**Kick-off: suction-side automatic pool cleaner**

Our customer supplies accessories to a large maker of pool kits and must defend its price in talks every year. It wants its own suction-side automatic pool cleaner. The cleaner wanders over the floor of a home pool and sends the dirt through a hose to the pool's filter. Plan for 50,000 a year. Aim for €12 ex works, and expect to be asked for less each season.

- **Supply:** only the filter pump, which gives up to 6.4 m³/h and 0.5 bar of suction. The cleaner must still work at 3 m³/h, when the filter is dirty. No electricity in the water.
- **Hose:** include a short first length. The customer's 12 m of hose joins by the 32 mm (1¼ inch) friction taper: 32.0 mm falling to 31.2 mm over 35 mm, male on our side. The hose must not wind up.
- **Pool:** up to 3 m deep, chlorinated and in full sun.
- **Dirt:** grit and pieces of leaf up to 5 mm.
- **Behaviour:** it must turn its underside to the floor by itself, and must not park against walls, steps or ladders. If the underside is covered, water must still find a way in.
- **Size and mass:** without hose, it fits a carton space of 600 × 400 × 450 mm and weighs less than 1.4 kg dry.
- **Handling loads:** 50 N when lifted by its hose, 25 N across the hose connection, 15 N sideways on whatever sticks out when it is laid on its side, 20 N from a knock low at the front, and 10 N where it first meets a wall.
- **Service:** the owner changes the part that wears fastest by hand, without tools.

Processes and suppliers are open.

## Design

## What the pump gives

Full flow is 6.4 m³/h, or 1.78 litres a second. At 0.5 bar that is at most 89 W, and less than half the flow is left when the filter is dirty. This water must move the cleaner, hold it down and carry 5 mm dirt.

| Choice | Options | Decision |
|---|---|---|
| Drive | Turbine, gears and wheels; or a soft valve that interrupts the flow | Valve. A turbine has the power, but needs shafts, bearings and gears in gritty water. The price aim rules them out. |
| Foot | Bare sole 95 mm across; or sole with a flexible disc | Disc. At 0.04 bar the bare sole grips with 0.004 × π × 47.5² = 28 N; I estimate 55 N with the disc. |
| Righting | Float alone; or float and weight | Both. The 42 mm float alone gives less torque than the swivel's drag. |
| Closure | Several screws; or one union nut | Nut. It opens without tools. |

## Making a steady pump pull in jerks

The diaphragm is a soft tube with a flat waist, 32 × 9.4 mm inside and 48 mm long. Full flow passes its 236 mm² at 7.5 m/s, which lowers the pressure by ½ρv² = 0.28 bar and draws the walls in. Beyond it, a 248 mm inner pipe holds moving water with a momentum of ρQL = 0.44 N·s. This water runs on, slams the waist shut and jerks the cleaner.

The room round the diaphragm is joined to the hose through the gap between inner and outer pipe, 1.4 mm wide at its narrowest, between four centring pips. Hose suction therefore reaches the outside of the waist and pulls it open. I estimate six beats a second, starting at about 2.4 m³/h.

The tube leans at 45°, so each jerk has a forward part and the cleaner travels toward that side.

## Gripping the floor without sealing on it

The disc is 360 mm across, within the carton's 400. Its 2.5 mm sheet stands on 24 runners, so suction cannot flatten it onto the floor, except for the limp rim outside them. The channels rise from 1.5 mm near the rim to 6.5 mm at the hub. Eight slots in the sole, 6 mm high and about 840 mm² in all, take five sixths of the flow at 1.8 m/s.

Two ports of 16 × 5 mm above the disc stay open if the underside is covered. The disc turns freely in a groove 1 mm wider than its hub. The weight bracket's toe stands about 4 mm above the sheet and stops it from folding up.

## Staying upright on a twisting hose

The outer pipe turns with the hose. Suction draws its flange onto a narrow land of 15.6 mm radius: 0.05 × π × 15.6² = 38 N. With friction of 0.1, the drag is 0.06 N·m.

Against it stand:

- the float, 0.33 N of lift at 114 mm: 0.037 N·m
- the weight, an 82 g steel core in a sealed shell, 0.7 N under water at 81 mm: 0.057 N·m

Together they give 0.094 N·m with the cleaner on its side and its tube level. Steel is used only here and in one screw, which keeps the dry mass down.

About 100 cm³ lie between body and cassette. Filled with air, they would lift 1 N and cancel the weight, so four windows in the cassette flood them.

## Rolling off walls and ladders

A fixed bumper would rub and could hook on a ladder. Instead a 306 mm wheel lies level on the sleeve and reaches 131 mm ahead of the disc. It turns freely and rolls along what it meets, so the cleaner can go on. But a wall higher than about 0.32 m, as a pool's sides are, meets the leaning pipe's cuff first, which reaches 44 mm further forward.

## One nut to open it

The hand nut has a 64 mm trapezoidal thread of 4 mm pitch. It clamps the swivel cap and the diaphragm's cassette onto the body. An O-ring under its skirt, squeezed from 2 to 1.57 mm, seals the body and resists loosening. Two keys of unequal width set the top upright however far the nut turns.

## Materials and moulds

At 50,000 a year, steel moulds pay for every plastic piece.

| Pieces | Material | Process and its demands |
|---|---|---|
| Disc, foot pad | TPU | Injection moulded; soft enough to stretch into place |
| Diaphragm | TPU, Shore 55 A | Injection moulded; stripped off two cores that meet in the waist |
| Body, outer pipe, sleeve, weight bracket, dome, cap | ASA | Injection moulded; stiff and sun-resistant. The pipe narrows to its middle for a core from each end |
| Hand nut | ASA | Injection moulded, then thread chased |
| Inner pipe, locator (the cassette's tube) | ABS | Injection moulded; shaded from the sun |
| Retaining ring, swivel cap, collar, lock knob, deflector, float arm | PP | Injection moulded; tough enough for snaps |
| Float ball | PP | Blow moulded, neck reamed to 15 mm |
| Thrust washer | HDPE | Injection moulded; slides well |
| Hose cuff; leader hose | LDPE | Injection moulded; blow moulded |
| Weight core | Steel C10C, zinc-plated | Cold headed |
| Nut seal; weight screw | EPDM; stainless 316 | Bought: O-ring 60 × 2; tapping screw 3.5 × 25 |

The price also shapes the moulds. Steel reaching through windows in the deflector's hub forms its hooks, and the bracket's claws grip from alternate sides, so neither snap needs a slide. The nut's thread is too deep to strip off a core. Chasing it keeps the mould simple but costs lathe time on every nut.

There are no cables. The only line is the hose, fused into a cuff that grips the outer pipe's taper.

## Building and opening it

1. Weld the core into its shell, screw it to the bracket and slide the bracket onto the body. Fit the O-ring.
2. Join diaphragm, ring, inner pipe and locator into a cassette, and drop it in.
3. Add washer, outer pipe, swivel cap and nut.
4. Snap on sleeve, deflector, float, collar and knob.
5. Stretch on foot pad and disc, then push on the hose.

For service, the owner undoes the nut, lifts off the top and pulls out the cassette. Foot and disc stay on. Before use, the cleaner is held under water until the bubbles stop.

## Check against the brief

- **3 to 6.4 m³/h, 0.5 bar:** to be tested. The beat is the design's largest risk.
- **No electricity:** met.
- **First hose length and taper:** length met, 172 mm; the taper is 32.0 to 31.2 mm over 35 mm, but for a ring. This ring, 0.35 mm proud on the taper, helps to hold the customer's hose, which must stretch over it. The customer has yet to agree to it; otherwise it must go.
- **Hose not winding up:** to be tested; the swivel has no end stop.
- **3 m depth:** float wall stress is 0.03 × 20.4 / (2 × 1.2) = 0.26 MPa, about a hundredth of PP's yield. The welds' tightness is to be tested.
- **Chlorine and sun:** to be tested over a season.
- **5 mm dirt:** slots pass 6 mm and the open waist 9.4 mm, but the rim must flex over anything thicker than 1.5 mm, and the sheet on its runners must lift too, until the channels reach 5 mm about 72 mm from the centre. To be tested; if grit sticks there, the channels must be higher.
- **Righting:** not met. At full suction, drag can balance the righting torque below about 40° of roll with the tube level, and below about 65° with it at 45°. The cleaner can then stay tilted, so the swivel must drag far less before release, and righting is to be tested. To right it to within 10° with the tube at 45°, the drag must fall below 0.094 × sin 45° × sin 10° = 0.0115 N·m, a fifth of what it is. How the swivel can carry its 38 N that freely and still seal has to be worked out.
- **Not parking:** not shown. The wheel must reach past the cuff, or the pipe be shorter, so that the wheel meets the pool's sides first. Then to be tested on high walls, steps and ladders, along with how widely the cleaner wanders.
- **Covered underside:** the way in is met, the ports stay open; safe release of what covers the sole is not met. With the slots also blocked, full flow through their 153 mm² would need over 0.6 bar, so the pull stays strong and must be measured. It could hold a child's hand fast, so before release the foot pad needs a relief valve that opens when the sole is blocked, and the pull must be measured again with it. To bring the pull back near the bare sole's 28 N, the valve must stay shut at the usual 0.04 bar and, just above that, open about as wide as the slots' 840 mm². Its form, place and stiffness have to be worked out. The model does not yet have this valve or the freer swivel that righting needs.
- **Carton:** met, 536 × 360 × 381 mm including the cuff, within 600 × 400 × 450 mm.
- **Mass:** met by estimate, 1.1 kg against 1.4 kg.
- **50 N lift:** to be tested; I estimate that the wet cuff holds 120 N.
- **25 N across the hose:** the pipe sees 2.2 MPa, but the sleeve's 11 mm socket takes about 6 N·m. What its two catches can hold has to be worked out, then tested.
- **15 N sideways:** thin margin. The float arm reaches about 28 MPa, close to PP's yield, where the slits beside its foot end. Its 3 mm web must be thicker there before release. To be tested.
- **20 N knock:** the weight's stem sees 3 MPa; the bracket's clip is to be tested.
- **10 N at a wall:** to be tested.
- **Service by hand:** to be tested. Nothing needs a tool, but the effort to undo the wet nut and change the diaphragm is not known.
- **€12:** not costed. Pieces, moulds, thread chasing and assembly must be costed before release, and savings sought for later seasons. The valve drive and the slide-free snaps serve it.

design.py (build123d, millimetres) builds the pieces and their assembly, and ends with product, the parts list, where each made piece names the folder of its shop programs. Its other words: bodies: what moves as one, the first standing still; joins: how the copies of a body hold; joints: a tree, each at 0 in the pose drawn; holds_by: the pair that keeps a setting, or hand, or load; stops: copies that meet at the end of a range; followers: pushed along until they touch; order: each copy with the way it comes from, and how far; show: about six seconds of the product at work; comes_out: pulls right out; limbs: a latch, tab or flap that bends as part of its piece; yearly: how many are made in a year; spec: the ratings, loads, sizes and flows of such a product; turn: leaves its place by turning; lead: screwed in along its way. Part 1 of 2:

FILE: design.py
"""Suction-side diaphragm pool cleaner. The tube leans toward -x, the way the cleaner travels."""
import math

from build123d import *


# The tube. Its pieces are built along their z, with x toward the float; *_S are stations along it.
LEAN = 45
TUBE_Z = 25  # where the tube's axis crosses the disc's
TUBE = Pos(0, 0, TUBE_Z) * Rot(0, LEAN - 90, 0)
LEVEL = TUBE.inverse()  # the floor, seen from the tube
DRAFT = 0.6
SLOPE = math.tan(math.radians(DRAFT))
PLAY = 0.25

# Disc
DISC_D, NOTCH_D, TOOTH_D, DISC_T = 360, 280, 330, 2.5
FINS, FIN_H, FIN_T, FIN_DRAFT, FIN_ROOT_R = 36, 25, 2.8, 1.5, 133
FIN_EDGE = [(TOOTH_D / 2, 0), (171.5, 6), (177.3, 14.5), (DISC_D / 2, 22.5)]  # the leading edge, which rides up a wall
DISC_BORE, DISC_HUB_D, HUB_Z, HUB_T = 88, 108, 6.5, 3
# Runners carry the sheet against the suction. The channels between them rise from the rim, which flexes over grit, to the mouth
RUNNERS, RUNNER_T, RUNNER_FROM, RUNNER_TO, RAMP_R, RIM_GAP, GATE_PAD_D = 24, 1.6, 56, 128, 118, 1.5, 7
HOLE_GROUPS, BIG_HOLE_D, BIG_HOLE_R, SMALL_HOLE_D = 6, 9.5, 68, 4.5
SMALL_HOLES = [(76, 0), (78, 20), (78, -20), (96, 0), (98, 25), (98, -25), (116, 0)]
DISC_TURN = -12

# Foot pad, and the body's plate that it grips. Outlines are the half with y > 0, from the rear.
PAD_H, PAD_FLANGE_Z, PAD_CORNER_R = 32, 23.5, 5
PAD_OUTLINE = [(55.5, 23), (23, 55.5), (-21, 55.5), (-42, 46)]
PAD_NOSE = [(-30, 47), (-57, 31), (-60, 12)]
PAD_WINDOW = [(44, 18), (18, 44), (-17, 45), (-49, 27), (-52.5, 10)]
PAD_HOLLOW, PAD_WEBS = [(52, 21.5), (21.5, 52), (-20, 52), (-38.5, 43.8), (-40.2, 37.8), (-54, 29), (-56.8, 11)], 8  # under the pad's lip
PLATE_Z, PLATE_T, PLATE_GRIP, PLATE_LEAD, LIP_LEAD = 26.5, 3.5, 3.4, 2.2, 1.4  # the two lead-ins are wider than the lip's grip
PAD_WALL_R, PAD_WALL_T, MOUTH_R, SOLE_R, SOLE_T, SOLE_LEAD = 46.5, 2.6, 40.9, 47.5, 6, 2.9  # mouth and sole
GROOVE_R, GROOVE_W = DISC_BORE / 2 - 0.5, HUB_T + 1
# Five sixths of the flow sweep the floor and come in by the slots. At 6.4 m3/h the mouth is at 0.04 bar, and the grip some 55 N.
SLOTS, SLOT_W, REAR_SLOT_W = 8, 16, 28
PORT_W, PORT_H, PORT_Y, PORT_Z = 16, 5, 18, 18
TAB_L, TAB_T, TAB_Z, TAB_CORNER_R = 20, 3, 11.5, 2.5

# Body
BODY_R, BODY_FOOT_R, BODY_END_S = 31.5, 30.7, 170
BODY_BORE_R = 28.2  # at its top end
THREAD_D, THREAD_PITCH, THREAD_H, THREAD_CREST, THREAD_FLANK = 64, 4, 1.8, 1.5, 15  # a right-hand trapezoidal thread
THREAD_S, THREAD_TURNS, FLANK = 154, 3, math.tan(math.radians(THREAD_FLANK))
KEYS, KEY_R, KEY_H = [(0, 12), (180, 8)], 28.5, 5.5  # angle and width of the keys that set float and deflector upright
SEAT_R, SEAT_S, SEAT_WALL = 19.5, 32.3, 2.8  # the ledge under the diaphragm's flange
# O-ring 60 x 2 under the nut's skirt, stretched 3% and squeezed 21%: it seals the suction in the body, and keeps the nut from shaking loose
ORING_BORE, ORING_CORD, ORING_S = 60, 2, 131
GLAND_R, GLAND_DEPTH, GLAND_W, GLAND_GAP, GLAND_LEAD = 32.5, 1.45, 2.7, 0.12, 2.8
WING_T, WING_DRAFT = 3, 1.8
UPPER_WING = [(-97, 92), (-85, 96), (-71, 97.3), (-53, 93.5), (-40, 86.8), (-28, 78.6), (-15, 67.8), (-2, 55.5), (14, 38.5)]
LOWER_WING = [(-97, 92), (-85, 85), (-72, 79), (-59, 74), (-48, 68), (-39.5, 58), (-35.5, 45)]
WING_SPAN = [(-102, 47), (-74, 50), (-55, 47), (-36, 43), (-10, 38.5), (4, 32.5), (16, 20)]

# T-rail for the weight bracket
RAIL_W, RAIL_T, RAIL_NECK, RAIL_FIT, SHOE_END, LATCH = 7, 3, 4.2, 0.15, 2.5, 0.45
WEIGHT_RAIL_S, WEIGHT_RAIL_L, WEIGHT_RAIL_U, WEIGHT_SHOE_WALL = 90, 30, 36.9, 3

# Diaphragm. From about 2.4 m3/h the flow draws its long flat waist in, and the water that runs on in the inner pipe slams it shut
DIA_S, DIA_L, DIA_WALL, DIA_SHORE_A = 33, 130, 1.5, 55
DIA_FLANGE_T, DIA_FLANGE_R, DIA_BEAD, DIA_SQUEEZE = 3.5, 24.5, 1, 0.4  # the nut squeezes the flange's bead onto the body's ledge
DIA_PRELOAD = 0.4  # its flange is drawn into the locator's foot by as much as it is stretched when fitted
DIA_INLET_R, DIA_OUTLET_R, WAIST_W, WAIST_H = 16.5, 12.1, 32, 9.4  # inside
DIA_START, WAIST_FROM, WAIST_TO, DIA_END, DIA_SECTIONS = 12, 42, 90, 114, 18
DIA_COLLAR_R, DIA_GRIP, DIA_GROOVE_R, DIA_FOLD_R = 15.8, 0.4, 14.2, 18.8
DIA_RIBS, DIA_RIB_PITCH, DIA_RIB_FROM = 5, 4.6, 96
RING_S, RING_W, RING_R, RING_T = 153.5, 5, 14.55, 1.8  # the fitted rubber just meets it, and is pinched by 12% only as the pipe's bead passes

# Inner pipe, locator and thrust washer
INNER_R, INNER_WALL, INNER_S, INNER_END_S, INNER_BEAD_S, INNER_BEAD = 12.2, 1.2, DIA_S + DIA_END, 395, 150.5, 0.35
INNER_WAIST_S = (INNER_S + INNER_END_S) / 2
INNER_WAIST_R = INNER_R - INNER_WALL - (INNER_WAIST_S - INNER_S) * SLOPE * 0.9
LUGS, LUG_W, LUG_R, LUG_T, RECESS = 4, 5, 16.5, 3.1, 0.8
LOCATOR_T, LOCATOR_R, LOCATOR_BORE_R, LOCATOR_WALL = 2.5, THREAD_D / 2 - THREAD_H, 21.6, 2
LOCATOR_S = DIA_S + DIA_FLANGE_T - DIA_PRELOAD
VENT_S, VENT_W, VENT_L = (46, 154), 6, 5  # clear of the diaphragm's ribs and of its cones as they swell
WASHER_S, WASHER_T, WASHER_LAND, WASHER_R = BODY_END_S + LOCATOR_T, 3, 1, 24.5
LAND_R = 15.6  # close to the bore: at 0.5 bar the swivel drags with 0.06 N m, less than float and weight right the cleaner with

# Outer pipe: its end is the friction taper of a 32 mm (1 1/4 inch) pool hose
PIPE_R, PIPE_WALL, PIPE_END_S, TAPER_L, TAPER = 16, 1.5, 475, 35, 0.4  # end
TAPER_RING, TAPER_RING_L = 0.35, 10  # a ring that keeps the wet cuff on, and how far it lies from the end
PIPE_S, PIPE_FLANGE_R, PIPE_FLANGE_T = WASHER_S + WASHER_T + WASHER_LAND, 22, 3.2
PIPE_WAIST_S = (PIPE_S + PIPE_END_S) / 2
PIPE_WAIST_R = PIPE_R - PIPE_WALL - (PIPE_WAIST_S - PIPE_S) * SLOPE * 0.9

# Hand nut, and the swivel cap that it clamps on the body
NUT_S, NUT_TOP_S, NUT_R, NUT_RIBS, NUT_RIB_R, NUT_RIB_W, NUT_RIB_S = 123, 183, 35, 20, 36, 7.8, 126
NUT_LIP_S, NUT_LIP_T = WASHER_S + 3.5, 3.2
# The nut's thread is too deep to strip, and the moulds have no unscrewing core: it is chased in a moulded band
NUT_BAND_S, NUT_CREST_R, NUT_ROOT_R, RELIEF_S, RELIEF_L = 149, 30.6, THREAD_D / 2 + 0.3, 166, 7
NUT_GROOVE_S = THREAD_S + 0.1  # its lower flank bears on the body's thread
CAP_WALL_S = PIPE_S + PIPE_FLANGE_T + 0.4
SPIGOT_R, SPIGOT_L, SPIGOT_T, TOOTH_W, TOOTH_H = 27.3, 11, 2.3, 1.8, 2.5
TEETH = (0, 90, 270)  # the sleeve goes on one way only
SNAP_S, SNAP, SNAP_L = 187.5, 0.6, 2.6  # the bead that holds the sleeve

# Sleeve, collar and lock knob
SLEEVE_ROWS = [(31.4, 187), (30, 210), (27.7, 240), (24.8, 264)]
SLEEVE_WALL, SLEEVE_FOOT_R, COLLAR_S, NECK_R = 2.5, 32.4, 269, 18.3
SLEEVE_LINE = [(30.1, 204), (29.2, 217)]  # (r, s) of its ends
ARROW_S, ARROW_L, ARROW_W, ARROW_H, ARROW_BARS, ARROW_BAR_W = 249.5, 10, 8, 0.5, (245.4, 241.3), 2
TRACK_X, TRACK_Z, TRACK_R, TRACK_T = -158.5, 186.5, 51, 3
COLLAR_L, COLLAR_R, COLLAR_FLARE_R, COLLAR_LIP, COLLAR_RIBS = 28.5, 20.4, 23.7, 1.6, 8
NECK_END_S, NECK_SNAP_S, NECK_SNAP, NECK_SNAP_W = COLLAR_S + COLLAR_L - COLLAR_LIP, 284, 0.65, 10
KNOB_S, KNOB_U, KNOB_OUT, KNOB_R = 293.5, 22.6, 6.5, 5.5
KNOB_PEG_D, KNOB_BARB, KNOB_SLIT, KNOB_NOTCH_W = 4, 0.35, 1.4, 5

# Deflector, from the middle of the sleeve's track
RIM_D, RIM_W, RIM_H, RIM_WALL = 306, 6.6, 6.5, 2.2
SPOKES, SPOKE_T, SPOKE_Z = 3, 2.5, -1.5
SPOKE_EDGE = [(50, 15.5), (76, 13), (100, 15.3), (119, 21.5), (130.5, 32), (135, 46), (132, 66)]
DEFLECTOR_HUB_R, HUB_BORE_R, HUB_TOP, HOOK_ARC, HOOK_T, HOOK_REACH = 54.5, 47.5, 4, 56, 3.2, 1.2
HUB_SEAT = TRACK_T / 2 + 0.1
HOOK_Z = -TRACK_T / 2 - 0.3
DEFLECTOR_TURN = 33

# Float, in the tube's (u, s)
BALL_D, BALL_WALL, BALL_AT, BALL_TILT, BALL_NECK_R, BALL_NECK_L = 42, 1.2, (113.6, 218), 25.5, 8.5, 21.3
ARM_W, ARM_WEB, ARM_EDGE, STOPPER_R, STOPPER_T = 7, 3, 2.4, 9.6, 1.8
ARM_UPPER, ARM_LOWER = (68, 251.4), (62, 224.9)
FOOT_U, FOOT_S, FOOT_L, FOOT_WALL = 33, 226, 31, 2.4
FINGER_T, FINGER_L, FINGER_SLIT, FINGER_HOOK = 2, 14, 1.4, 0.8  # each edge of the arm ends in a spring finger, which a nail lifts
TENON_T, TENON_H, TENON_END, TENON_FIT, LEDGE_T = 4, 8, 5.6, 0.1, 1.6
PLUG_D, PLUG_L = 15, 3  # the neck is reamed to it
DIRECTOR = 0.4  # height of the ridge that melts in a weld

# Weight and its bracket, in the product's (x, z)
WEIGHT_X, WEIGHT_Z, WEIGHT_R, WEIGHT_SKIRT, WEIGHT_WALL = -123, 43.5, 18, 5.5, 1.7
CAP_T, CAP_SPIGOT, PIP_H, STEM_W = 2, 1, 1.6, 9
DOME_Z, CORE_Z = CAP_T + DIRECTOR, CAP_T + PIP_H
BRACKET_X, BRACKET_W, BRACKET_T, TOE_LOOP_Z = -114.5, 23, 2.2, 12.5
BRACKET_TOE = [(BRACKET_X, 25), (-133.5, 25), (-131, 14), (-116, 4.5), (-107.3, 28), (-101, 43)]  # it keeps the disc from folding up
SCREW_D, SCREW_L, SCREW_GRIP = 3.5, 25, 16.5

HOSE_WALL, HOSE_PITCH, HOSE_WAVES, HOSE_ROOT_R, HOSE_CREST_R = 1.1, 6, 20, 16.4, 19.5
CUFF_S, CUFF_R, CUFF_LIP_R, CUFF_GRIP, SOCKET_L = PIPE_END_S - TAPER_L + 2, 18.1, 19.2, 0.1, 9  # wet, the cuff goes on with some 60 N and holds 120
HOSE_S = PIPE_END_S + 2

# The diaphragm's beat, about 6 a second: how far each wall swings in about its root until the waist is all but shut
PINCH = round(math.degrees((WAIST_H / 2 - 0.8) / (WAIST_TO - WAIST_FROM)), 1)
BEATS = 12

SEATED = (Align.CENTER, Align.CENTER, Align.MIN)


def half_section(points, base=0):
    """A section to revolve about z, from (radius, station) corners; station base comes to z = 0."""
    with BuildSketch(Plane.XZ) as section:
        with BuildLine():
            Polyline([(r, s - base) for r, s in points], close=True)
        make_face()
    return section.sketch


def plan(half, z, grow=0):
    """A level outline at height z from its half with y > 0; its two ends are crowned a little, for draft."""
    corners = [(half[0][0] + 0.3, 0), *half, (half[-1][0] - 0.3, 0), *((x, -y) for x, y in reversed(half))]
    with BuildSketch(Plane.XY.offset(z)) as outline:
        Polygon(*corners, align=None)
        if grow:
            offset(amount=grow, kind=Kind.INTERSECTION)
    return outline.sketch


def sector(points, arc, base=0):
    """A section swept through an arc that lies evenly about +x."""
    with BuildPart() as swept:
        revolve(half_section(points, base), Axis.Z, arc)
    return swept.part.rotate(Axis.Z, -arc / 2)


def on_tube(u, s):
    """The product's (x, z) of a point at station s, u above the tube's axis."""
    point = (TUBE * Pos(u, 0, s)).position
    return point.X, point.Z


def thread_turns(section, start, turns):
    """A thread's ridge or groove, turn by turn: its section, drawn about z = 0, begins on +x at height start."""
    with BuildPart() as turn:
        with BuildLine() as helix:
            Helix(THREAD_PITCH, THREAD_PITCH, THREAD_D / 2)
        sweep(section, helix.line, is_frenet=True)
    return [Pos(0, 0, start + k * THREAD_PITCH) * turn.part for k in range(turns)]


def rail_head(length, grow=0):
    """The tapered head of a rail, along z from 0."""
    with BuildPart() as head:
        with BuildSketch():
            RectangleRounded(RAIL_T + 2 * grow, RAIL_W + 2 * grow, 0.5 + grow)
        extrude(amount=length, taper=DRAFT)
    return head.part


def rail_neck(length, depth, grow=0):
    """The web under a rail's head, toward -x, tapered like it."""
    with BuildPart() as neck:
        with BuildSketch(Plane.YZ):
            half = RAIL_NECK / 2 + grow
            Polygon((-half, 0), (half, 0), (half - length * SLOPE, length), (-half + length * SLOPE, length), align=None)
        extrude(amount=-depth)
    return neck.part


def rail(length):
    """A head on a web, with a latch barb on each side near its wide end."""
    with BuildPart() as part:
        add(rail_head(length))
        add(rail_neck(length, 8))
        with BuildSketch(Plane.YZ):
            tip, root = RAIL_W / 2 + LATCH, RAIL_W / 2 - 0.3
            Polygon((-tip, 3), (tip, 3), (root, 7), (-root, 7), align=None)
        extrude(amount=0.8, both=True)
    return part.part


def rail_slot(length):
    """The room that a rail takes in its shoe."""
    return rail_head(length, RAIL_FIT) + rail_neck(length, 9, RAIL_FIT)


def shoe(length, wall):
    """The clip that slides on a rail, before its slot is cut: blind at its top, with windows for the barbs."""
    roof, side, top = RAIL_T / 2 + RAIL_FIT + wall, RAIL_W / 2 + RAIL_FIT + wall, length + SHOE_END
    with BuildPart() as part:
        with BuildSketch() as outline:
            Polygon((roof + 0.1, 0), (roof, side), (-8, side - 0.2), (-8, 0.2 - side), (roof, -side), align=None)
            fillet(outline.vertices().group_by(Axis.X)[1], wall)
        extrude(amount=top)
        with BuildSketch(Plane.YZ):
            Polygon((0, 0), (8, 0.15), (8, top - 0.15), (0, top), (-8, top - 0.15), (-8, 0.15), align=None)
        extrude(amount=10, both=True, mode=Mode.INTERSECT)
    return part.part


def latch_windows():
    with BuildPart() as windows:
        with BuildSketch(Plane.XZ):
            with Locations((0, 4.9)):
                Rectangle(2, 4.3)
        extrude(amount=12, both=True)
    return windows.part


def make_disc():
    root_r, tooth_r, pitch = NOTCH_D / 2, TOOTH_D / 2, 360 / FINS
    bore_r, hub_r, top, sheet = DISC_BORE / 2, DISC_HUB_D / 2, HUB_Z + HUB_T, RIM_GAP + DISC_T
    with BuildPart() as fin:
        with BuildSketch(Plane.XZ):
            with BuildLine():
                Polyline(FIN_EDGE[0], (FIN_ROOT_R, 0), (FIN_ROOT_R - 1.5, RIM_GAP + 0.2), (FIN_ROOT_R + 2, RIM_GAP + 1), (DISC_D / 2 - 2.5, FIN_H - 0.2))
                RadiusArc((DISC_D / 2 - 2.5, FIN_H - 0.2), FIN_EDGE[-1], 2.2)
                Spline(*FIN_EDGE)
            make_face()
        extrude(amount=FIN_T, both=True)
        with BuildSketch(Plane.YZ):
            Trapezoid(FIN_T, FIN_H + 1, 90 - FIN_DRAFT, align=(Align.CENTER, Align.MIN))
        extrude(amount=DISC_D, mode=Mode.INTERSECT)
    with BuildPart() as runner:
        with BuildSketch(Plane.XZ):
            Polygon((RUNNER_FROM + 3, 0), (RUNNER_TO - 3, 0), (RUNNER_TO + 1, RIM_GAP + 0.5), (RAMP_R, RIM_GAP + 0.5), (RUNNER_FROM, HUB_Z + 0.3), align=None)
        extrude(amount=RUNNER_T, both=True)
        with BuildSketch(Plane.YZ):
            Trapezoid(RUNNER_T, top, 90 + FIN_DRAFT, align=(Align.CENTER, Align.MIN))
        extrude(amount=DISC_D, mode=Mode.INTERSECT)
    with BuildPart() as disc:
        revolve(half_section([(bore_r, HUB_Z), (hub_r - 2, HUB_Z), (RAMP_R, RIM_GAP), (root_r, RIM_GAP), (tooth_r - 0.5, 0.1), (tooth_r - 0.5, 1.3), (root_r - 2, sheet),
                              (RAMP_R, sheet), (hub_r + 0.3, top - 0.7), (hub_r, top), (bore_r + 1, top), (bore_r, top - 1)]), Axis.Z)
        with BuildSketch() as notch:
            flank = Vector(tooth_r + 1, 0).rotate(Axis.Z, pitch / 2 - 0.45)
            Polygon((root_r, -2.2), (flank.X, -flank.Y), (flank.X + 2, 0), (flank.X, flank.Y), (root_r, 2.2), align=None)
            fillet(notch.vertices().group_by(Axis.X)[0], 2)
        cutter = extrude(amount=sheet + 1, mode=Mode.PRIVATE)
        with PolarLocations(0, FINS, pitch / 2):
            add(cutter, mode=Mode.SUBTRACT)
        with PolarLocations(0, FINS):
            add(fin.part)
        with PolarLocations(0, RUNNERS, 180 / RUNNERS):
            add(runner.part)
        with PolarLocations(RAMP_R + 2, 1, 180 / RUNNERS):  # a pad for the sprue
            Cone(GATE_PAD_D / 2, GATE_PAD_D / 2 + 1, RIM_GAP + 0.5, align=SEATED)
        with BuildSketch(Plane.XY.offset(-1)) as holes:
            with PolarLocations(BIG_HOLE_R, HOLE_GROUPS):
                Circle(BIG_HOLE_D / 2)
            with PolarLocations(0, HOLE_GROUPS, 180 / HOLE_GROUPS):
                with Locations(*SMALL_HOLES):
                    Circle(SMALL_HOLE_D / 2)
        extrude(holes.sketch, amount=top + 2, mode=Mode.SUBTRACT)
    return disc.part


def plate_blank(height):
    """The body's plate, with the lead-in under its edge; the same shape is its pocket in the foot pad."""
    with BuildPart() as plate:
        loft([plan(PAD_WINDOW, PLATE_Z, PLATE_GRIP - PLATE_LEAD), plan(PAD_WINDOW, PLATE_Z + PLATE_LEAD, PLATE_GRIP)], ruled=True)
        extrude(plan(PAD_WINDOW, PLATE_Z + PLATE_LEAD, PLATE_GRIP), amount=height - PLATE_LEAD, dir=(0, 0, 1))
    return plate.part


def pad_mouth():
    """The water's way up through the foot pad."""
    groove_top, inner_r = SOLE_T + GROOVE_W, PAD_WALL_R - PAD_WALL_T
    with BuildPart() as mouth:
        revolve(half_section([(0, -1), (MOUTH_R + 1, -1), (MOUTH_R, 1), (MOUTH_R - 0.2, SOLE_T), (MOUTH_R, groove_top + 1.5), (inner_r - 0.3, groove_top + 3.5),
                              (inner_r, PLATE_Z + 1), (0, PLATE_Z + 1)]), Axis.Z)
    return mouth.part


def pad_ports():
    """Two relief ports under the pad's nose, too low for a finger: a leaf or a hand on the sole cannot seal the mouth."""
    with BuildPart() as ports:
        with BuildSketch(Plane.YZ.offset(-PAD_WALL_R - 1)):
            with Locations((PORT_Y, PORT_Z), (-PORT_Y, PORT_Z)):
                RectangleRounded(PORT_W, PORT_H, 2)
        extrude(amount=PAD_WALL_R / 2, taper=1)
    return ports.part


def make_foot_pad():
    groove_top, side = SOLE_T + GROOVE_W, PAD_OUTLINE[1][1]
    with BuildPart() as rim:
        extrude(plan(PAD_OUTLINE, PAD_FLANGE_Z), amount=PAD_H - PAD_FLANGE_Z, taper=2)
        fillet([edge for edge in rim.edges() if PAD_FLANGE_Z + 1 < edge.center().Z < PAD_H - 1 and abs(edge.center().Y) > 1], PAD_CORNER_R)
        fillet(rim.edges().group_by(Axis.Z)[-1], 3)
    with BuildPart() as nose:
        extrude(plan(PAD_NOSE, PAD_FLANGE_Z), amount=PAD_H - 0.4 - PAD_FLANGE_Z, taper=2)
        fillet(nose.edges().group_by(Axis.Z)[-1], 2)
    with BuildPart() as tabs:  # they keep the disc from folding up
        with BuildSketch(Plane.XY.offset(TAB_Z)):
            with PolarLocations(side - 0.4 - TAB_T / 2, 2, 90):
                Polygon((TAB_T / 2, 0), (TAB_T / 2 - 0.2, TAB_L / 2), (0.2 - TAB_T / 2, TAB_L / 2), (-TAB_T / 2, 0),
                        (0.2 - TAB_T / 2, -TAB_L / 2), (TAB_T / 2 - 0.2, -TAB_L / 2), align=None)
                with Locations((-4, 0)):
                    Rectangle(7, 2.4)
        extrude(amount=PAD_FLANGE_Z + 2 - TAB_Z)
        fillet([edge for edge in tabs.edges().group_by(Axis.Z)[0] if abs(edge.center().X) > TAB_L / 2 - 0.1], TAB_CORNER_R)
    with BuildPart() as pad:
        add([rim.part, nose.part])
        # the flange's underside rises outward, so that the slides leave it
        revolve(half_section([(PAD_WALL_R - 8, PAD_FLANGE_Z - 0.1), (70, PAD_FLANGE_Z - 0.1), (70, PAD_FLANGE_Z + 1.6)]), Axis.Z, mode=Mode.SUBTRACT)
        revolve(half_section([(0, 0), (SOLE_R - SOLE_LEAD, 0), (SOLE_R, SOLE_T - 2), (SOLE_R, SOLE_T - 0.4), (GROOVE_R, SOLE_T), (GROOVE_R, groove_top),
                              (PAD_WALL_R, groove_top + 0.3), (PAD_WALL_R, PLATE_Z - 1), (0, PLATE_Z - 1)]), Axis.Z)
        add(tabs.part)
        add([pad_mouth(), pad_ports()], mode=Mode.SUBTRACT)
        # the rim is hollow round the plate, but for the webs that locate it
        with BuildSketch(Plane.XY.offset(PLATE_Z + 0.5)):
            add(plan(PAD_HOLLOW, 0))
            with PolarLocations(side, PAD_WEBS):
                Rectangle(side, 2, mode=Mode.SUBTRACT)
        extrude(amount=PLATE_T - 0.5, mode=Mode.SUBTRACT)
        add(plate_blank(PLATE_T), mode=Mode.SUBTRACT)
        extrude(plan(PAD_WINDOW, PLATE_Z + 1), amount=PAD_H, mode=Mode.SUBTRACT)
        loft([plan(PAD_WINDOW, PAD_H - LIP_LEAD), plan(PAD_WINDOW, PAD_H + 0.5, LIP_LEAD + 0.5)], ruled=True, mode=Mode.SUBTRACT)
        # inlet slots in the sole, the widest at the rear
        for k in range(SLOTS):
            with BuildSketch(Plane.YZ.rotated((0, 0, 360 * k / SLOTS))):
                Trapezoid((SLOT_W if k else REAR_SLOT_W) + 1, SOLE_T, 80, align=(Align.CENTER, Align.MIN))
            extrude(amount=SOLE_R + 1, mode=Mode.SUBTRACT)
    return pad.part


def wing_section(line, y):
    """A side fin's section at y: a strip along the (x, z) line, thinner the further out it lies."""
    half = WING_T / 2 - (y - 24) * math.tan(math.radians(WING_DRAFT))
    middle = Edge.make_spline([Vector(x, 0, z) for x, z in line])
    steps = [k / 12 for k in range(13)]
    sides = [[middle @ t + (middle % t).cross(Vector(0, way * half, 0)) + Vector(0, y, 0) for t in steps] for way in (1, -1)]
    caps = [Edge.make_three_point_arc(sides[0][end], middle @ t + (middle % t) * (way * half) + Vector(0, y, 0), sides[1][end])
            for end, t, way in ((0, 0, -1), (-1, 1, 1))]
    return Face(Wire([Edge.make_spline(sides[0], parameters=steps), caps[1], Edge.make_spline(sides[1], parameters=steps), caps[0]]))


def wings():
    """The two swept fins of the side y > 0, which meet at their leading edge."""
    with BuildPart() as pair:
        lower = [(LOWER_WING[0][0] + 1.5, LOWER_WING[0][1] - 0.3), *LOWER_WING[1:]]
        for line in (UPPER_WING, lower):
            loft([wing_section(line, 14), wing_section(line, 52)], ruled=True)
        with BuildSketch():
            with BuildLine():
                Spline(*WING_SPAN)
                Polyline(WING_SPAN[-1], (WING_SPAN[-1][0], 10), (WING_SPAN[0][0], 10), WING_SPAN[0])
            make_face()
        extrude(amount=120, mode=Mode.INTERSECT)
    return pair.part


WEIGHT_RAIL = Pos(-WEIGHT_RAIL_U, 0, WEIGHT_RAIL_S) * Rot(0, 0, 180)


def keys(play=0):
    """The body's keys, from its end, or with play their notches, which run out through a flange."""
    outer, high = (LOCATOR_R + 1, 2 * KEY_H) if play else (LOCATOR_R - 0.3, KEY_H)
    with BuildPart() as pair:
        for angle, wide in KEYS:
            with BuildSketch(Plane.YZ.rotated((0, 0, angle))) as outline:
                half = wide / 2 + play
                Polygon((-half, -1), (half, -1), (half - 0.1, high), (0.1 - half, high), align=None)
                chamfer(outline.vertices().group_by(Axis.Y)[-1], 0.8)
            extrude(amount=outer)
        revolve(half_section([(KEY_R - play, -1), (outer, -1), (outer - 0.1, high), (KEY_R - play + 0.1, high)]), Axis.Z, mode=Mode.INTERSECT)
    return pair.part


def make_body():
    root_r, crown, rear = THREAD_D / 2 - THREAD_H, PLATE_Z + PLATE_T, PAD_WINDOW[0][0] + PLATE_GRIP
    low_bore, wall_s = BODY_BORE_R - (BODY_END_S - SEAT_S) * SLOPE * 0.9, SEAT_S - SEAT_WALL
    with BuildPart() as plate:
        add(plate_blank(PLATE_T + 1))
        with BuildSketch(Plane.YZ):
            wide = rear + 3
            Polygon((-wide, PLATE_Z), (wide, PLATE_Z), (wide, crown - wide * SLOPE), (0, crown), (-wide, crown - wide * SLOPE), align=None)
        extrude(amount=70, both=True, mode=Mode.INTERSECT)
        for way in (1, -1):  # a land for the gate on its rear edge
            split(bisect_by=Plane((rear - 0.6, 0, crown), z_dir=(1, way * 2 * SLOPE, 1)), keep=Keep.BOTTOM)
        # a low wall fills the sharp corner under the tube's leading side
        with BuildSketch(Plane.XY.offset(PLATE_Z + 1)):
            with Locations((TUBE_Z - PAD_H + 0.3, 0)):
                Ellipse(BODY_FOOT_R / math.sin(math.radians(LEAN)) - 0.3, BODY_FOOT_R - 3)
        extrude(amount=PAD_H - 0.8 - PLATE_Z)
    side, half, floor = wings(), GLAND_W / 2, GLAND_R - GLAND_DEPTH
    groove = [(BODY_R, ORING_S - half - 3), (GLAND_R, ORING_S - half - 1.4), (GLAND_R, ORING_S - half - 0.1), (floor, ORING_S - half),
              (floor, ORING_S + half), (GLAND_R, ORING_S + half + 0.1), (GLAND_R, ORING_S + half + 1.2), (root_r, ORING_S + half + 5)]
    shoulder, foot = THREAD_D / 2 - 0.2, THREAD_CREST / 2 + (THREAD_H + 0.3) * FLANK
    with BuildSketch(Plane.XZ) as ridge:
        with BuildLine():
            Polyline((shoulder, -THREAD_CREST / 2), (root_r - 0.5, -foot), (root_r - 0.5, foot), (shoulder, THREAD_CREST / 2))
            ThreePointArc((shoulder, THREAD_CREST / 2), (THREAD_D / 2, 0), (shoulder, -THREAD_CREST / 2))
        make_face()
    with BuildPart() as body:
        revolve(half_section([(0, -40), (BODY_FOOT_R, -40), (BODY_FOOT_R, SEAT_S), (BODY_R, NUT_S), *groove,
                              (root_r, BODY_END_S - 0.3), (root_r - 0.2, BODY_END_S), (0, BODY_END_S)]), Axis.Z)
        split(bisect_by=Plane(LEVEL * Pos(0, 0, PLATE_Z)), keep=Keep.TOP)
        for turn in thread_turns(ridge.sketch, THREAD_S, THREAD_TURNS):
            add(turn)
        add([LEVEL * plate.part, LEVEL * side, LEVEL * side.mirror(Plane.XZ), WEIGHT_RAIL * rail(WEIGHT_RAIL_L)])
        # bore, ledge and inlet
        revolve(half_section([(0, -45), (low_bore + (wall_s + 45) * SLOPE, -45), (low_bore, wall_s), (SEAT_R + 1, wall_s), (SEAT_R, wall_s + 1), (SEAT_R, SEAT_S),
                              (low_bore - 1, SEAT_S), (low_bore, SEAT_S + 1), (BODY_BORE_R, BODY_END_S - 0.6), (KEY_R - 0.05, BODY_END_S), (0, BODY_END_S)]), Axis.Z, mode=Mode.SUBTRACT)
        add(Pos(0, 0, BODY_END_S) * keys())
    return body.part


def make_nut_seal():  # stretched as it lies in its groove
    with BuildPart() as ring:
        Torus(GLAND_R - GLAND_DEPTH + ORING_CORD / 2 - 0.1, ORING_CORD / 2)
    return ring.part


def waist_section(z):
    """Half the width and half the height of the diaphragm's bore at z; it eases from round to flat and back."""
    ease = lambda start, end: (t := min(max((z - start) / (end - start), 0), 1)) * t * (3 - 2 * t)
    inlet, outlet = ease(DIA_START, WAIST_FROM), ease(WAIST_TO, DIA_END)
    return [DIA_INLET_R + (flat - DIA_INLET_R) * inlet + (DIA_OUTLET_R - flat) * outlet for flat in (WAIST_W / 2 + 0.001, WAIST_H / 2)]


def waist(wall=0):
    """The diaphragm's thin part, solid: its bore, grown by a wall that is measured square to the slope."""
    with BuildPart() as tube:
        for k in range(DIA_SECTIONS):
            z = DIA_START + (DIA_END - DIA_START) * k / (DIA_SECTIONS - 1)
            wide, high = (r + wall * math.hypot(1, after - before) for r, before, after in zip(waist_section(z), waist_section(z - 0.5), waist_section(z + 0.5)))
            with BuildSketch(Plane.XY.offset(z)):
                Ellipse(wide + 0.001, high, rotation=90)
        loft()
    return tube.part


def diaphragm_bore():
    """The water's way through the diaphragm, with the groove for the inner pipe's bead."""
    outlet, groove = INNER_R - DIA_GRIP, INNER_BEAD_S - DIA_S
    with BuildPart() as bore:
        add(waist())
        revolve(half_section([(0, 0), (SEAT_R, 0), (DIA_INLET_R + 1, 2.5), (DIA_INLET_R + 0.2, DIA_START), (0, DIA_START)]), Axis.Z)
        revolve(half_section([(0, DIA_END), (INNER_R, DIA_END), (outlet, DIA_END + 1), (outlet, groove - 1.6), (outlet + INNER_BEAD, groove - 0.4), (outlet + INNER_BEAD, groove + 0.4),
                              (outlet, groove + 1), (outlet, DIA_L - 1.5), (INNER_R + 0.6, DIA_L), (0, DIA_L)]), Axis.Z)
    return bore.part


def make_diaphragm():
    inlet, outlet, ring = DIA_INLET_R + DIA_WALL, DIA_OUTLET_R + DIA_WALL, RING_S - DIA_S
    land, crest, bead = LOCATOR_BORE_R - 1.1, LOCATOR_BORE_R + DIA_SQUEEZE, LOCATOR_BORE_R + LOCATOR_WALL / 2
    seal_ribs = [p for z in (5.5, 8.2) for p in ((land, z - 1), (crest, z - 0.2), (crest, z + 0.2), (land, z + 1))]
    with BuildPart() as diaphragm:
        add(waist(DIA_WALL))
        revolve(half_section([(0, 0), (bead - 0.9, 0), (bead - 0.25, -DIA_BEAD), (bead + 0.25, -DIA_BEAD), (bead + 0.9, 0), (DIA_FLANGE_R - 0.5, 0), (DIA_FLANGE_R, 0.5),
                              (DIA_FLANGE_R, DIA_FLANGE_T), (land, DIA_FLANGE_T), *seal_ribs, (inlet + 0.2, DIA_START), (0, DIA_START)]), Axis.Z)
        revolve(half_section([(0, DIA_END), (outlet + 0.6, DIA_END), (DIA_COLLAR_R, DIA_END + 2.5), (DIA_COLLAR_R, ring - 0.3), (DIA_GROOVE_R, ring), (DIA_GROOVE_R, ring + RING_W),
                              (DIA_COLLAR_R - 0.4, ring + RING_W + 0.3), (DIA_COLLAR_R - 0.4, DIA_L - 2), (DIA_GROOVE_R, DIA_L), (0, DIA_L)]), Axis.Z)
        # a rib along each fold
        with BuildSketch(Plane.YZ):
            edge = [(inlet - 1, DIA_START + 8), (DIA_FOLD_R, WAIST_FROM - 6), (DIA_FOLD_R, DIA_RIB_FROM), (outlet - 0.6, DIA_END + 1)]
            Polygon(*edge, *((-y, z) for y, z in reversed(edge)), align=None)
        extrude(amount=1, both=True)
        # ribs that keep the outlet cone from caving in
        for k in range(DIA_RIBS):
            y = (k - (DIA_RIBS - 1) / 2) * DIA_RIB_PITCH
            high = math.sqrt((outlet + 0.4) ** 2 - y ** 2)
            with BuildSketch(Plane.XZ.offset(y)):
                edge = [(WAIST_H / 2, DIA_RIB_FROM), (high - 1.5, DIA_RIB_FROM + 7), (high, DIA_END + 1)]
                Polygon(*edge, *((-x, z) for x, z in reversed(edge)), align=None)
            extrude(amount=0.8, both=True)
        add(diaphragm_bore(), mode=Mode.SUBTRACT)
    return diaphragm.part


def make_retaining_ring():
    with BuildPart() as ring:
        revolve(half_section([(RING_R + 0.05, 0.5), (RING_R + 0.5, 0), (RING_R + RING_T, 0), (RING_R + RING_T - 0.1, RING_W), (RING_R + 0.5, RING_W), (RING_R, RING_W - 0.5)]), Axis.Z)
    return ring.part


def make_inner_pipe():
    """It is waisted like its bore, which leaves a way between the two pipes for the hose's suction to the chamber."""
    end_r = INNER_R - INNER_WALL
    stop, lug_s = DIA_S + DIA_L, BODY_END_S - RECESS
    shoulder = lug_s - LOCATOR_T - 0.1  # it lets the tabs rise just clear of their recesses
    with BuildPart() as pipe:
        revolve(half_section([(end_r, INNER_S), (INNER_R - 0.3, INNER_S), (INNER_R, INNER_S + 0.6), (INNER_R, INNER_BEAD_S - 1.9), (INNER_R + INNER_BEAD, INNER_BEAD_S - 0.4),
                              (INNER_R + INNER_BEAD, INNER_BEAD_S + 0.4), (INNER_R, INNER_BEAD_S + 1), (INNER_R, stop), (INNER_R + 1.6, stop + 0.2), (INNER_R + 1.6, shoulder - 0.1),
                              (INNER_R, shoulder), (INNER_R, PIPE_S), (INNER_WAIST_R + INNER_WALL + 0.2, INNER_WAIST_S), (INNER_R, INNER_END_S - 0.6),
                              (INNER_R - 0.3, INNER_END_S), (end_r, INNER_END_S), (INNER_WAIST_R, INNER_WAIST_S)], INNER_S), Axis.Z)
        # bayonet tabs, and pips that centre it in the outer pipe
        with Locations((0, 0, lug_s - INNER_S)):
            with PolarLocations(INNER_R - 0.8, LUGS):
                Box(LUG_R - INNER_R + 0.8, LUG_W, LUG_T, align=(Align.MIN, Align.CENTER, Align.MIN))
        with Locations((0, 0, PIPE_WAIST_S - INNER_S)):
            with PolarLocations(end_r, LUGS):
                Box(PIPE_WAIST_R - PLAY - end_r, 2, 8, align=(Align.MIN, Align.CENTER, Align.CENTER))
    return pipe.part


def locator_vents():
    """Windows at both ends of the cassette's tube. The room between it and the body floods and drains through them: full of air, it would float the cleaner."""
    with BuildPart() as vents:
        with BuildSketch(Plane.YZ.offset(LOCATOR_BORE_R - LOCATOR_WALL)):
            with Locations(*((0, s - LOCATOR_S) for s in VENT_S)):
                RectangleRounded(VENT_W, VENT_L, 2)
        extrude(amount=3 * LOCATOR_WALL, taper=-3)
        mirror(about=Plane.YZ)
    return vents.part


def make_locator():
    """A cassette: its tube is the chamber round the diaphragm, and its end wall locates the inner pipe. It lifts out of the body with both."""
    bore, wall_s = INNER_R + PLAY, BODY_END_S - LOCATOR_T
    top_r = LOCATOR_BORE_R - (wall_s - LOCATOR_S) * SLOPE
    with BuildPart() as pilot:
        with BuildSketch(Plane.XZ):
            Polygon((top_r + 1, -12), (BODY_BORE_R - 0.3, -3), (BODY_BORE_R - 0.2, 0.5), (top_r + 1, 0.5), align=None)
        extrude(amount=0.8, both=True, taper=1)
    with BuildPart() as locator:
        revolve(half_section([(LOCATOR_BORE_R + 0.5, LOCATOR_S), (LOCATOR_BORE_R + LOCATOR_WALL, LOCATOR_S), (top_r + LOCATOR_WALL, BODY_END_S - 1), (BODY_BORE_R + 0.1, BODY_END_S),
                              (LOCATOR_R, BODY_END_S), (LOCATOR_R, WASHER_S), (WASHER_R - 2.8, WASHER_S), (WASHER_R - 4, BODY_END_S), (bore, BODY_END_S), (bore, wall_s + 0.5),
                              (bore + 0.5, wall_s), (top_r, wall_s), (LOCATOR_BORE_R, LOCATOR_S + 0.8)], LOCATOR_S), Axis.Z)
        with Locations((0, 0, BODY_END_S - LOCATOR_S)):
            with PolarLocations(0, 4):
                add(pilot.part)
            add(keys(0.15), mode=Mode.SUBTRACT)
        # the slots pass the tabs, and then lead the hose's suction to the chamber
        with Locations((0, 0, wall_s - LOCATOR_S)):
            with PolarLocations(0, LUGS, 180 / LUGS):
                Box(LUG_R + 3, LUG_W + 1, LOCATOR_T, align=(Align.MIN, Align.CENTER, Align.MIN), mode=Mode.SUBTRACT)
        with Locations((0, 0, BODY_END_S - RECESS - LOCATOR_S)):
            with PolarLocations(0, LUGS):
                Box(LUG_R + 0.5, LUG_W + 0.4, 1, align=(Align.MIN, Align.CENTER, Align.MIN), mode=Mode.SUBTRACT)
        add(locator_vents(), mode=Mode.SUBTRACT)
    return locator.part


def make_thrust_washer():
    """Suction draws the outer pipe onto its land, which seals the swivel. It covers the tabs, and so keeps them in their recesses."""
    bore, top = PIPE_R - PIPE_WALL, WASHER_T + WASHER_LAND
    with BuildPart() as washer:
        revolve(half_section([(bore + 0.3, 0), (WASHER_R, 0), (WASHER_R - 0.05, WASHER_T - 0.5), (WASHER_R - 0.5, WASHER_T), (LAND_R + 1.5, WASHER_T), (LAND_R + 0.5, top),
                              (LAND_R - 0.5, top), (bore, WASHER_T), (bore, 0.3)]), Axis.Z)
    return washer.part


def hose_taper(end, grow=0, run=TAPER_L):
    """Corners (radius, station) of the 32 mm pool-hose taper with its ring, from run before its end."""
    radius = lambda back: PIPE_R - TAPER + TAPER * back / TAPER_L + grow
    ring = [(TAPER_RING_L + 1.1, 0), (TAPER_RING_L + 0.5, TAPER_RING), (TAPER_RING_L - 0.5, TAPER_RING), (TAPER_RING_L - 3.5, 0)]
    return [(radius(back) + proud, end - back) for back, proud in ((run, 0), *ring, (0.6, 0))]


def make_outer_pipe():
    end_r, flange_top = PIPE_R - PIPE_WALL, PIPE_S + PIPE_FLANGE_T
    with BuildPart() as pipe:
        revolve(half_section([(end_r + 0.3, PIPE_S), (PIPE_FLANGE_R, PIPE_S), (PIPE_FLANGE_R, flange_top - 0.4), (PIPE_R, flange_top), *hose_taper(PIPE_END_S),
                              (PIPE_R - TAPER - 0.2, PIPE_END_S), (end_r, PIPE_END_S), (PIPE_WAIST_R, PIPE_WAIST_S), (end_r, PIPE_S + 0.6)], PIPE_S), Axis.Z)
    return pipe.part


def make_swivel_cap():
    """Keyed to the body, it holds the outer pipe's flange, is its lower bearing, and carries the sleeve."""
    bush, top, socket, inner = PIPE_R + PLAY, NUT_TOP_S + SPIGOT_L, WASHER_R + 0.3, SPIGOT_R - SPIGOT_T
    with BuildPart() as cap:
        revolve(half_section([(socket + 0.5, WASHER_S), (LOCATOR_R - 0.1, WASHER_S), (LOCATOR_R, NUT_LIP_S), (SPIGOT_R + SNAP - 0.2, NUT_LIP_S + 0.5), (SPIGOT_R, NUT_LIP_S + 1.2),
                              (SPIGOT_R, SNAP_S - 0.1), (SPIGOT_R + SNAP, SNAP_S), (SPIGOT_R + SNAP, SNAP_S + 0.9), (SPIGOT_R, SNAP_S + SNAP_L),
                              (SPIGOT_R - 0.1, top - 0.5), (SPIGOT_R - 0.5, top), (inner, top), (inner - 0.2, NUT_TOP_S),
                              (bush + 2.2, NUT_TOP_S), (bush + 2, top - 3), (bush + 0.1, top - 3), (bush, CAP_WALL_S + 0.5), (bush + 0.5, CAP_WALL_S),
                              (socket - 0.1, CAP_WALL_S), (socket, WASHER_S + 0.5)], WASHER_S), Axis.Z)
        add(Pos(0, 0, BODY_END_S - WASHER_S) * keys(0.15), mode=Mode.SUBTRACT)
        # notches for the sleeve's teeth
        with Locations(*(Rot(0, 0, angle) * Pos(SPIGOT_R - 1, 0, top - TOOTH_H - WASHER_S) for angle in TEETH)):
            Box(5, TOOTH_W + 0.3, TOOTH_H, align=SEATED, mode=Mode.SUBTRACT)
    return cap.part


def nut_blank():
    """The hand nut as it is moulded, with a plain band for its thread."""
    skirt = lambda s: GLAND_R + GLAND_GAP - (s - ORING_S) * SLOPE * 0.9
    top, lip_r, land_r = NUT_TOP_S - 0.2, SPIGOT_R + SNAP + 0.15, NUT_CREST_R - (NUT_LIP_S - NUT_BAND_S - 2) * SLOPE * 0.9
    top_r, cone = NUT_R - (top - NUT_RIB_S) * SLOPE * 0.9, 0.5 / (LOCATOR_R - SPIGOT_R - SNAP + 0.2)
    seat = lambda r: (r, NUT_LIP_S + (LOCATOR_R - r) * cone)
    with BuildPart() as rib:
        with BuildSketch(Plane.XY.offset(NUT_RIB_S - NUT_S)):
            with Locations((NUT_RIB_R - 1.4, 0)):
                RectangleRounded(2.8, NUT_RIB_W, 0.9)
        extrude(amount=top - 1.2 - NUT_RIB_S, taper=DRAFT)
    with BuildPart() as nut:
        revolve(half_section([(skirt(NUT_S) + 0.8, NUT_S), (NUT_R - 0.2, NUT_S), (NUT_R, NUT_RIB_S), (top_r, top - 1), (top_r - 0.7, top), (top_r - 3, top),
                              (top_r - 3.4, NUT_LIP_S + NUT_LIP_T), (lip_r + 0.1, NUT_LIP_S + NUT_LIP_T), seat(lip_r), seat(land_r), (NUT_CREST_R, NUT_BAND_S + 2),
                              (skirt(NUT_BAND_S), NUT_BAND_S), (skirt(NUT_S + GLAND_LEAD), NUT_S + GLAND_LEAD)], NUT_S), Axis.Z)
        with PolarLocations(0, NUT_RIBS):
            add(rib.part)
    return nut.part


def make_hand_nut():
    """A union nut: it turns between the swivel cap's flange and the sleeve, which both stand still."""
    mouth = THREAD_CREST / 2 + (THREAD_H + 0.6) * FLANK
    groove = half_section([(NUT_ROOT_R, -THREAD_CREST / 2), (NUT_ROOT_R, THREAD_CREST / 2), (NUT_ROOT_R - THREAD_H - 0.6, mouth), (NUT_ROOT_R - THREAD_H - 0.6, -mouth)])
    with BuildPart() as nut:
        add(nut_blank())
        with Locations((0, 0, RELIEF_S - NUT_S)):
            Cylinder(NUT_ROOT_R + 0.1, RELIEF_L, align=SEATED, mode=Mode.SUBTRACT)
        for turn in thread_turns(groove, NUT_GROOVE_S - 2 * THREAD_PITCH - NUT_S, THREAD_TURNS + 3):
            add(turn, mode=Mode.SUBTRACT)
    return nut.part


def sleeve_outside():
    """The sleeve's body of revolution, solid, from its foot."""
    foot_s = SLEEVE_ROWS[0][1]
    down = lambda points: [(r, s - NUT_TOP_S) for r, s in points]
    with BuildPart() as outside:
        with BuildSketch(Plane.XZ):
            with BuildLine():
                Polyline(down([(0, NECK_END_S), (0, NUT_TOP_S), (SLEEVE_FOOT_R, NUT_TOP_S), (SLEEVE_FOOT_R, foot_s - 1), SLEEVE_ROWS[0]]))
                Spline(down(SLEEVE_ROWS))
                Polyline(down([SLEEVE_ROWS[-1], (COLLAR_FLARE_R, COLLAR_S - 0.5), (COLLAR_FLARE_R - 2.2, COLLAR_S - 0.2), (NECK_R, COLLAR_S + 8),
                               (NECK_R - 0.1, NECK_END_S - 0.5), (NECK_R - 0.5, NECK_END_S), (0, NECK_END_S)]))
            make_face()
        revolve(axis=Axis.Z)
    return outside.part


SLEEVE_LEVEL = Pos(0, 0, -NUT_TOP_S) * LEVEL
FLOAT_FOOT = Pos(FOOT_U, 0, FOOT_S - NUT_TOP_S)


def tenon_blank(corners, grow=0):
    """A plate of the tenon's tapering thickness, from the (x, z) corners of its lower half; x points away from the tube."""
    with BuildPart() as plate:
        with BuildSketch(Plane.XZ):
            Polygon(*corners, *((x, FOOT_L - z) for x, z in reversed(corners)), align=None)
        extrude(amount=TENON_T, both=True)
        with BuildSketch():
            half = lambda x: TENON_T / 2 + grow - x * SLOPE
            Polygon((-50, -half(-50)), (20, -half(20)), (20, half(20)), (-50, half(-50)), align=None)
        extrude(amount=FOOT_L, mode=Mode.INTERSECT)
    return plate.part

def tenon():
    """The float arm stands on its shoulders, and hooks under their ledges."""
    tip, neck = FINGER_T + 0.3, FINGER_T + FINGER_HOOK + 0.8
    return tenon_blank([(-9, neck), (-LEDGE_T, neck), (-LEDGE_T, tip), (-0.5, tip), (0, tip + 0.5), (0, TENON_END), (TENON_H - 1, TENON_END + 0.1), (TENON_H, TENON_END + 0.8)])


def socket(depth=9):
    """The room for the tenon in the arm's foot."""
    end, neck = TENON_END - TENON_FIT, FINGER_T + FINGER_SLIT - 0.1
    return tenon_blank([(-depth, neck), (0, neck), (0, end - 0.5), (0.5, end), (TENON_H + 0.3, end + 0.1)], TENON_FIT)


def snap_windows():
    """The two cuts across the sleeve's foot; they widen toward either side, for draft."""
    with BuildPart() as window:
        for y in (-18, 0, 18):
            grow = abs(y) * 1.5 * SLOPE
            with BuildSketch(Plane.XZ.offset(y)):
                with Locations((SPIGOT_R - grow, SNAP_S - 0.3 - grow - NUT_TOP_S)):
                    Rectangle(6, SNAP_L + 0.4 + 2 * grow, align=Align.MIN)
        loft(ruled=True)
    return [window.part, window.part.rotate(Axis.Z, 180)]


def knob_notch():
    """The notch in the sleeve's neck for the tip of the lock knob."""
    return Pos(-NECK_R, 0, KNOB_S - KNOB_NOTCH_W / 2 - NUT_TOP_S) * Box(6, KNOB_NOTCH_W, 8, align=SEATED, mode=Mode.PRIVATE)


def make_sleeve():
    seat, top = SPIGOT_R + 0.1, NUT_TOP_S + SPIGOT_L
    with BuildPart() as track:
        with Locations((TRACK_X, 0, TRACK_Z)):
            Cylinder(TRACK_R, TRACK_T)
        chamfer(track.edges().sort_by(Axis.Z)[-1], 1)
        with BuildSketch(Plane.YZ):
            wide, thin = TRACK_R + 1, TRACK_T / 2 - (TRACK_R + 1) * SLOPE * 0.9
            with Locations((0, TRACK_Z)):
                Polygon((0, TRACK_T / 2), (-wide, thin), (-wide, -thin), (0, -TRACK_T / 2), (wide, -thin), (wide, thin), align=None)
        extrude(amount=TRACK_X - wide, mode=Mode.INTERSECT)
    with BuildPart() as beads:  # two short beads on the neck, over which the collar springs oval
        revolve(half_section([(NECK_R - 0.3, NECK_SNAP_S - 1.3), (NECK_R + NECK_SNAP, NECK_SNAP_S), (NECK_R + NECK_SNAP, NECK_SNAP_S + 1.5), (NECK_R - 0.3, NECK_SNAP_S + 4.5)], NUT_TOP_S), Axis.Z)
        Box(NECK_SNAP_W, 3 * NECK_R, 2 * (NECK_END_S - NUT_TOP_S), mode=Mode.INTERSECT)
    with BuildPart() as arrows:  # a raised arrow on each side shows the way the water goes
        with BuildSketch(Plane.XZ):
            with Locations((0, ARROW_S - NUT_TOP_S)):
                Polygon((-ARROW_W / 2, 0), (ARROW_W / 2, 0), (0, ARROW_L), align=None)
            with Locations(*((0, s - NUT_TOP_S) for s in ARROW_BARS)):
                Rectangle(ARROW_W, ARROW_BAR_W)
        extrude(amount=SLEEVE_FOOT_R, both=True)
        (low_r, low_s), (high_r, high_s) = SLEEVE_ROWS[-2:]
        revolve(half_section([(0, low_s), (low_r + ARROW_H, low_s), (high_r + ARROW_H, high_s), (0, high_s)], NUT_TOP_S), Axis.Z, mode=Mode.INTERSECT)
    with BuildPart() as sleeve:
        add([sleeve_outside(), beads.part, arrows.part, SLEEVE_LEVEL * track.part, FLOAT_FOOT * tenon()])
        # a thin raised line on top, below the float
        for r, s in SLEEVE_LINE:
            with BuildSketch(Plane.XY.offset(s - NUT_TOP_S)):
                with Locations((r, 0)):
                    Circle(1)
        loft()
        revolve(half_section([(0, NUT_TOP_S), (seat + SNAP + 0.6, NUT_TOP_S), (seat + SNAP + 0.05, NUT_TOP_S + 0.6), (seat + SNAP, SNAP_S + 1.2),
                              (seat, SNAP_S + SNAP_L + 0.3), (seat - 0.1, top + 0.5), *((min(r - SLEEVE_WALL, seat - 0.3), s) for r, s in SLEEVE_ROWS[1:]), (PIPE_R + 0.6, COLLAR_S + 7),
                              (PIPE_R + 0.4, NECK_END_S), (0, NECK_END_S)], NUT_TOP_S), Axis.Z, mode=Mode.SUBTRACT)
        # above and below, a window leaves a strip of the foot that springs over the cap's bead
        with BuildSketch(Plane.XZ):
            Polygon((seat + 0.7, 0), (seat + 2, 0), (seat + 2, SNAP_S + 1 - NUT_TOP_S), (seat, SNAP_S + 1 - NUT_TOP_S), (seat + 0.03, 1.2), align=None)
        catch = extrude(amount=7, both=True, mode=Mode.PRIVATE)
        with PolarLocations(0, 2):
            add(catch)
        add(snap_windows(), mode=Mode.SUBTRACT)
        # teeth for the cap's notches, and the notch for the lock knob
        for z, inner, outer, wide in ((0, seat - 1.8, seat + 1.5, TOOTH_W), (54, seat - 2.4, seat - 1.4, TOOTH_W + 1.1)):
            with BuildSketch(Plane.XY.offset(SPIGOT_L - TOOTH_H + z)):
                with Locations((inner, 0)):
                    Rectangle(outer - inner, wide, align=(Align.MIN, Align.CENTER))
        tooth = loft(mode=Mode.PRIVATE)
        add([tooth.rotate(Axis.Z, angle) for angle in TEETH])
        add(knob_notch(), mode=Mode.SUBTRACT)
    return sleeve.part


def make_collar():
    """Its groove is shallow and sloped on both sides, so that it strips off its core."""
    top, bore, lip, groove = COLLAR_S + COLLAR_L, NECK_R + 0.2, PIPE_R + PLAY, NECK_R + NECK_SNAP + 0.05
    with BuildPart() as rib:
        with BuildSketch(Plane.XY.offset(4.5)):
            with Locations((COLLAR_R + 0.7, 0)):
                Circle(0.95)
        with BuildSketch(Plane.XY.offset(COLLAR_L - 7)):
            with Locations((COLLAR_R, 0)):
                Circle(0.8)
        loft()
    with BuildPart() as collar:
        with BuildSketch(Plane.XZ) as section:
            corners = [(COLLAR_FLARE_R - 1.9, COLLAR_S), (COLLAR_FLARE_R, COLLAR_S), (COLLAR_FLARE_R - 0.1, COLLAR_S + 0.8), (COLLAR_R + 0.5, COLLAR_S + 8), (COLLAR_R, top),
                       (lip, top), (lip, NECK_END_S + 0.4), (lip + 0.4, NECK_END_S), (bore - 0.15, NECK_END_S), (bore, NECK_SNAP_S + 4), (groove, NECK_SNAP_S + 1.7),
                       (groove, NECK_SNAP_S), (bore - 0.05, NECK_SNAP_S - 0.9), (bore + 0.05, COLLAR_S + 8)]
            Polygon(*((r, s - COLLAR_S) for r, s in corners), align=None)
            fillet(section.vertices().group_by(Axis.Y)[-1].sort_by(Axis.X)[-1], 1.5)
            fillet(section.vertices().filter_by(lambda v: abs(v.X - COLLAR_R - 0.5) < 0.01), 15)
        revolve(axis=Axis.Z)
        with PolarLocations(0, COLLAR_RIBS, 180 / COLLAR_RIBS):
            add(rib.part)
        # boss and hole for the lock knob
        with BuildSketch(Plane.YZ.offset(-KNOB_U)):
            with Locations((0, KNOB_S - COLLAR_S)):
                Circle(KNOB_R - 1.9)
        extrude(amount=KNOB_U - COLLAR_R + 0.8)
        with BuildSketch(Plane.YZ.offset(-KNOB_U)):
            with Locations((0, KNOB_S - COLLAR_S)):
                Circle(KNOB_PEG_D / 2)
        extrude(amount=KNOB_U - bore + 0.5, mode=Mode.SUBTRACT)
    return collar.part


def make_lock_knob():
    """A hollow ball on a slit peg, which snaps through the collar and stands in the sleeve's notch."""
    peg, reach, grip = KNOB_PEG_D / 2 - 0.05, KNOB_U - PIPE_R - 0.6, KNOB_U - NECK_R + 0.1  # peg
    barb, stem, skirt = KNOB_PEG_D / 2 + KNOB_BARB, peg + 0.65, KNOB_OUT - 3.2
    with BuildPart() as knob:
        with BuildSketch(Plane.XZ):
            with BuildLine():
                rim = (math.sqrt(KNOB_R ** 2 - (KNOB_OUT - skirt) ** 2), skirt)
                Polyline((0, KNOB_OUT + KNOB_R), (0, -reach), (peg - 0.2, -reach), (barb, -grip - 0.3), (barb, -grip), (peg, -grip), (peg, 0), (stem - 0.1, 0),
                         (stem + 0.05, KNOB_OUT + 2.2), (stem + 1.15, KNOB_OUT + 2.2), (stem + 1.3, skirt), rim)
                ThreePointArc(rim, (KNOB_R, KNOB_OUT), (0, KNOB_OUT + KNOB_R))
            make_face()
        revolve(axis=Axis.Z)
        with BuildSketch():  # the slit, and oval flanks: each prong's barb runs out to its sides, and passes the hole before the slit shuts
            Circle(stem)
            Ellipse(barb + 0.05, peg - 0.1, mode=Mode.SUBTRACT)
            Rectangle(KNOB_SLIT, 2 * peg)
        extrude(amount=-reach, mode=Mode.SUBTRACT)
    return knob.part
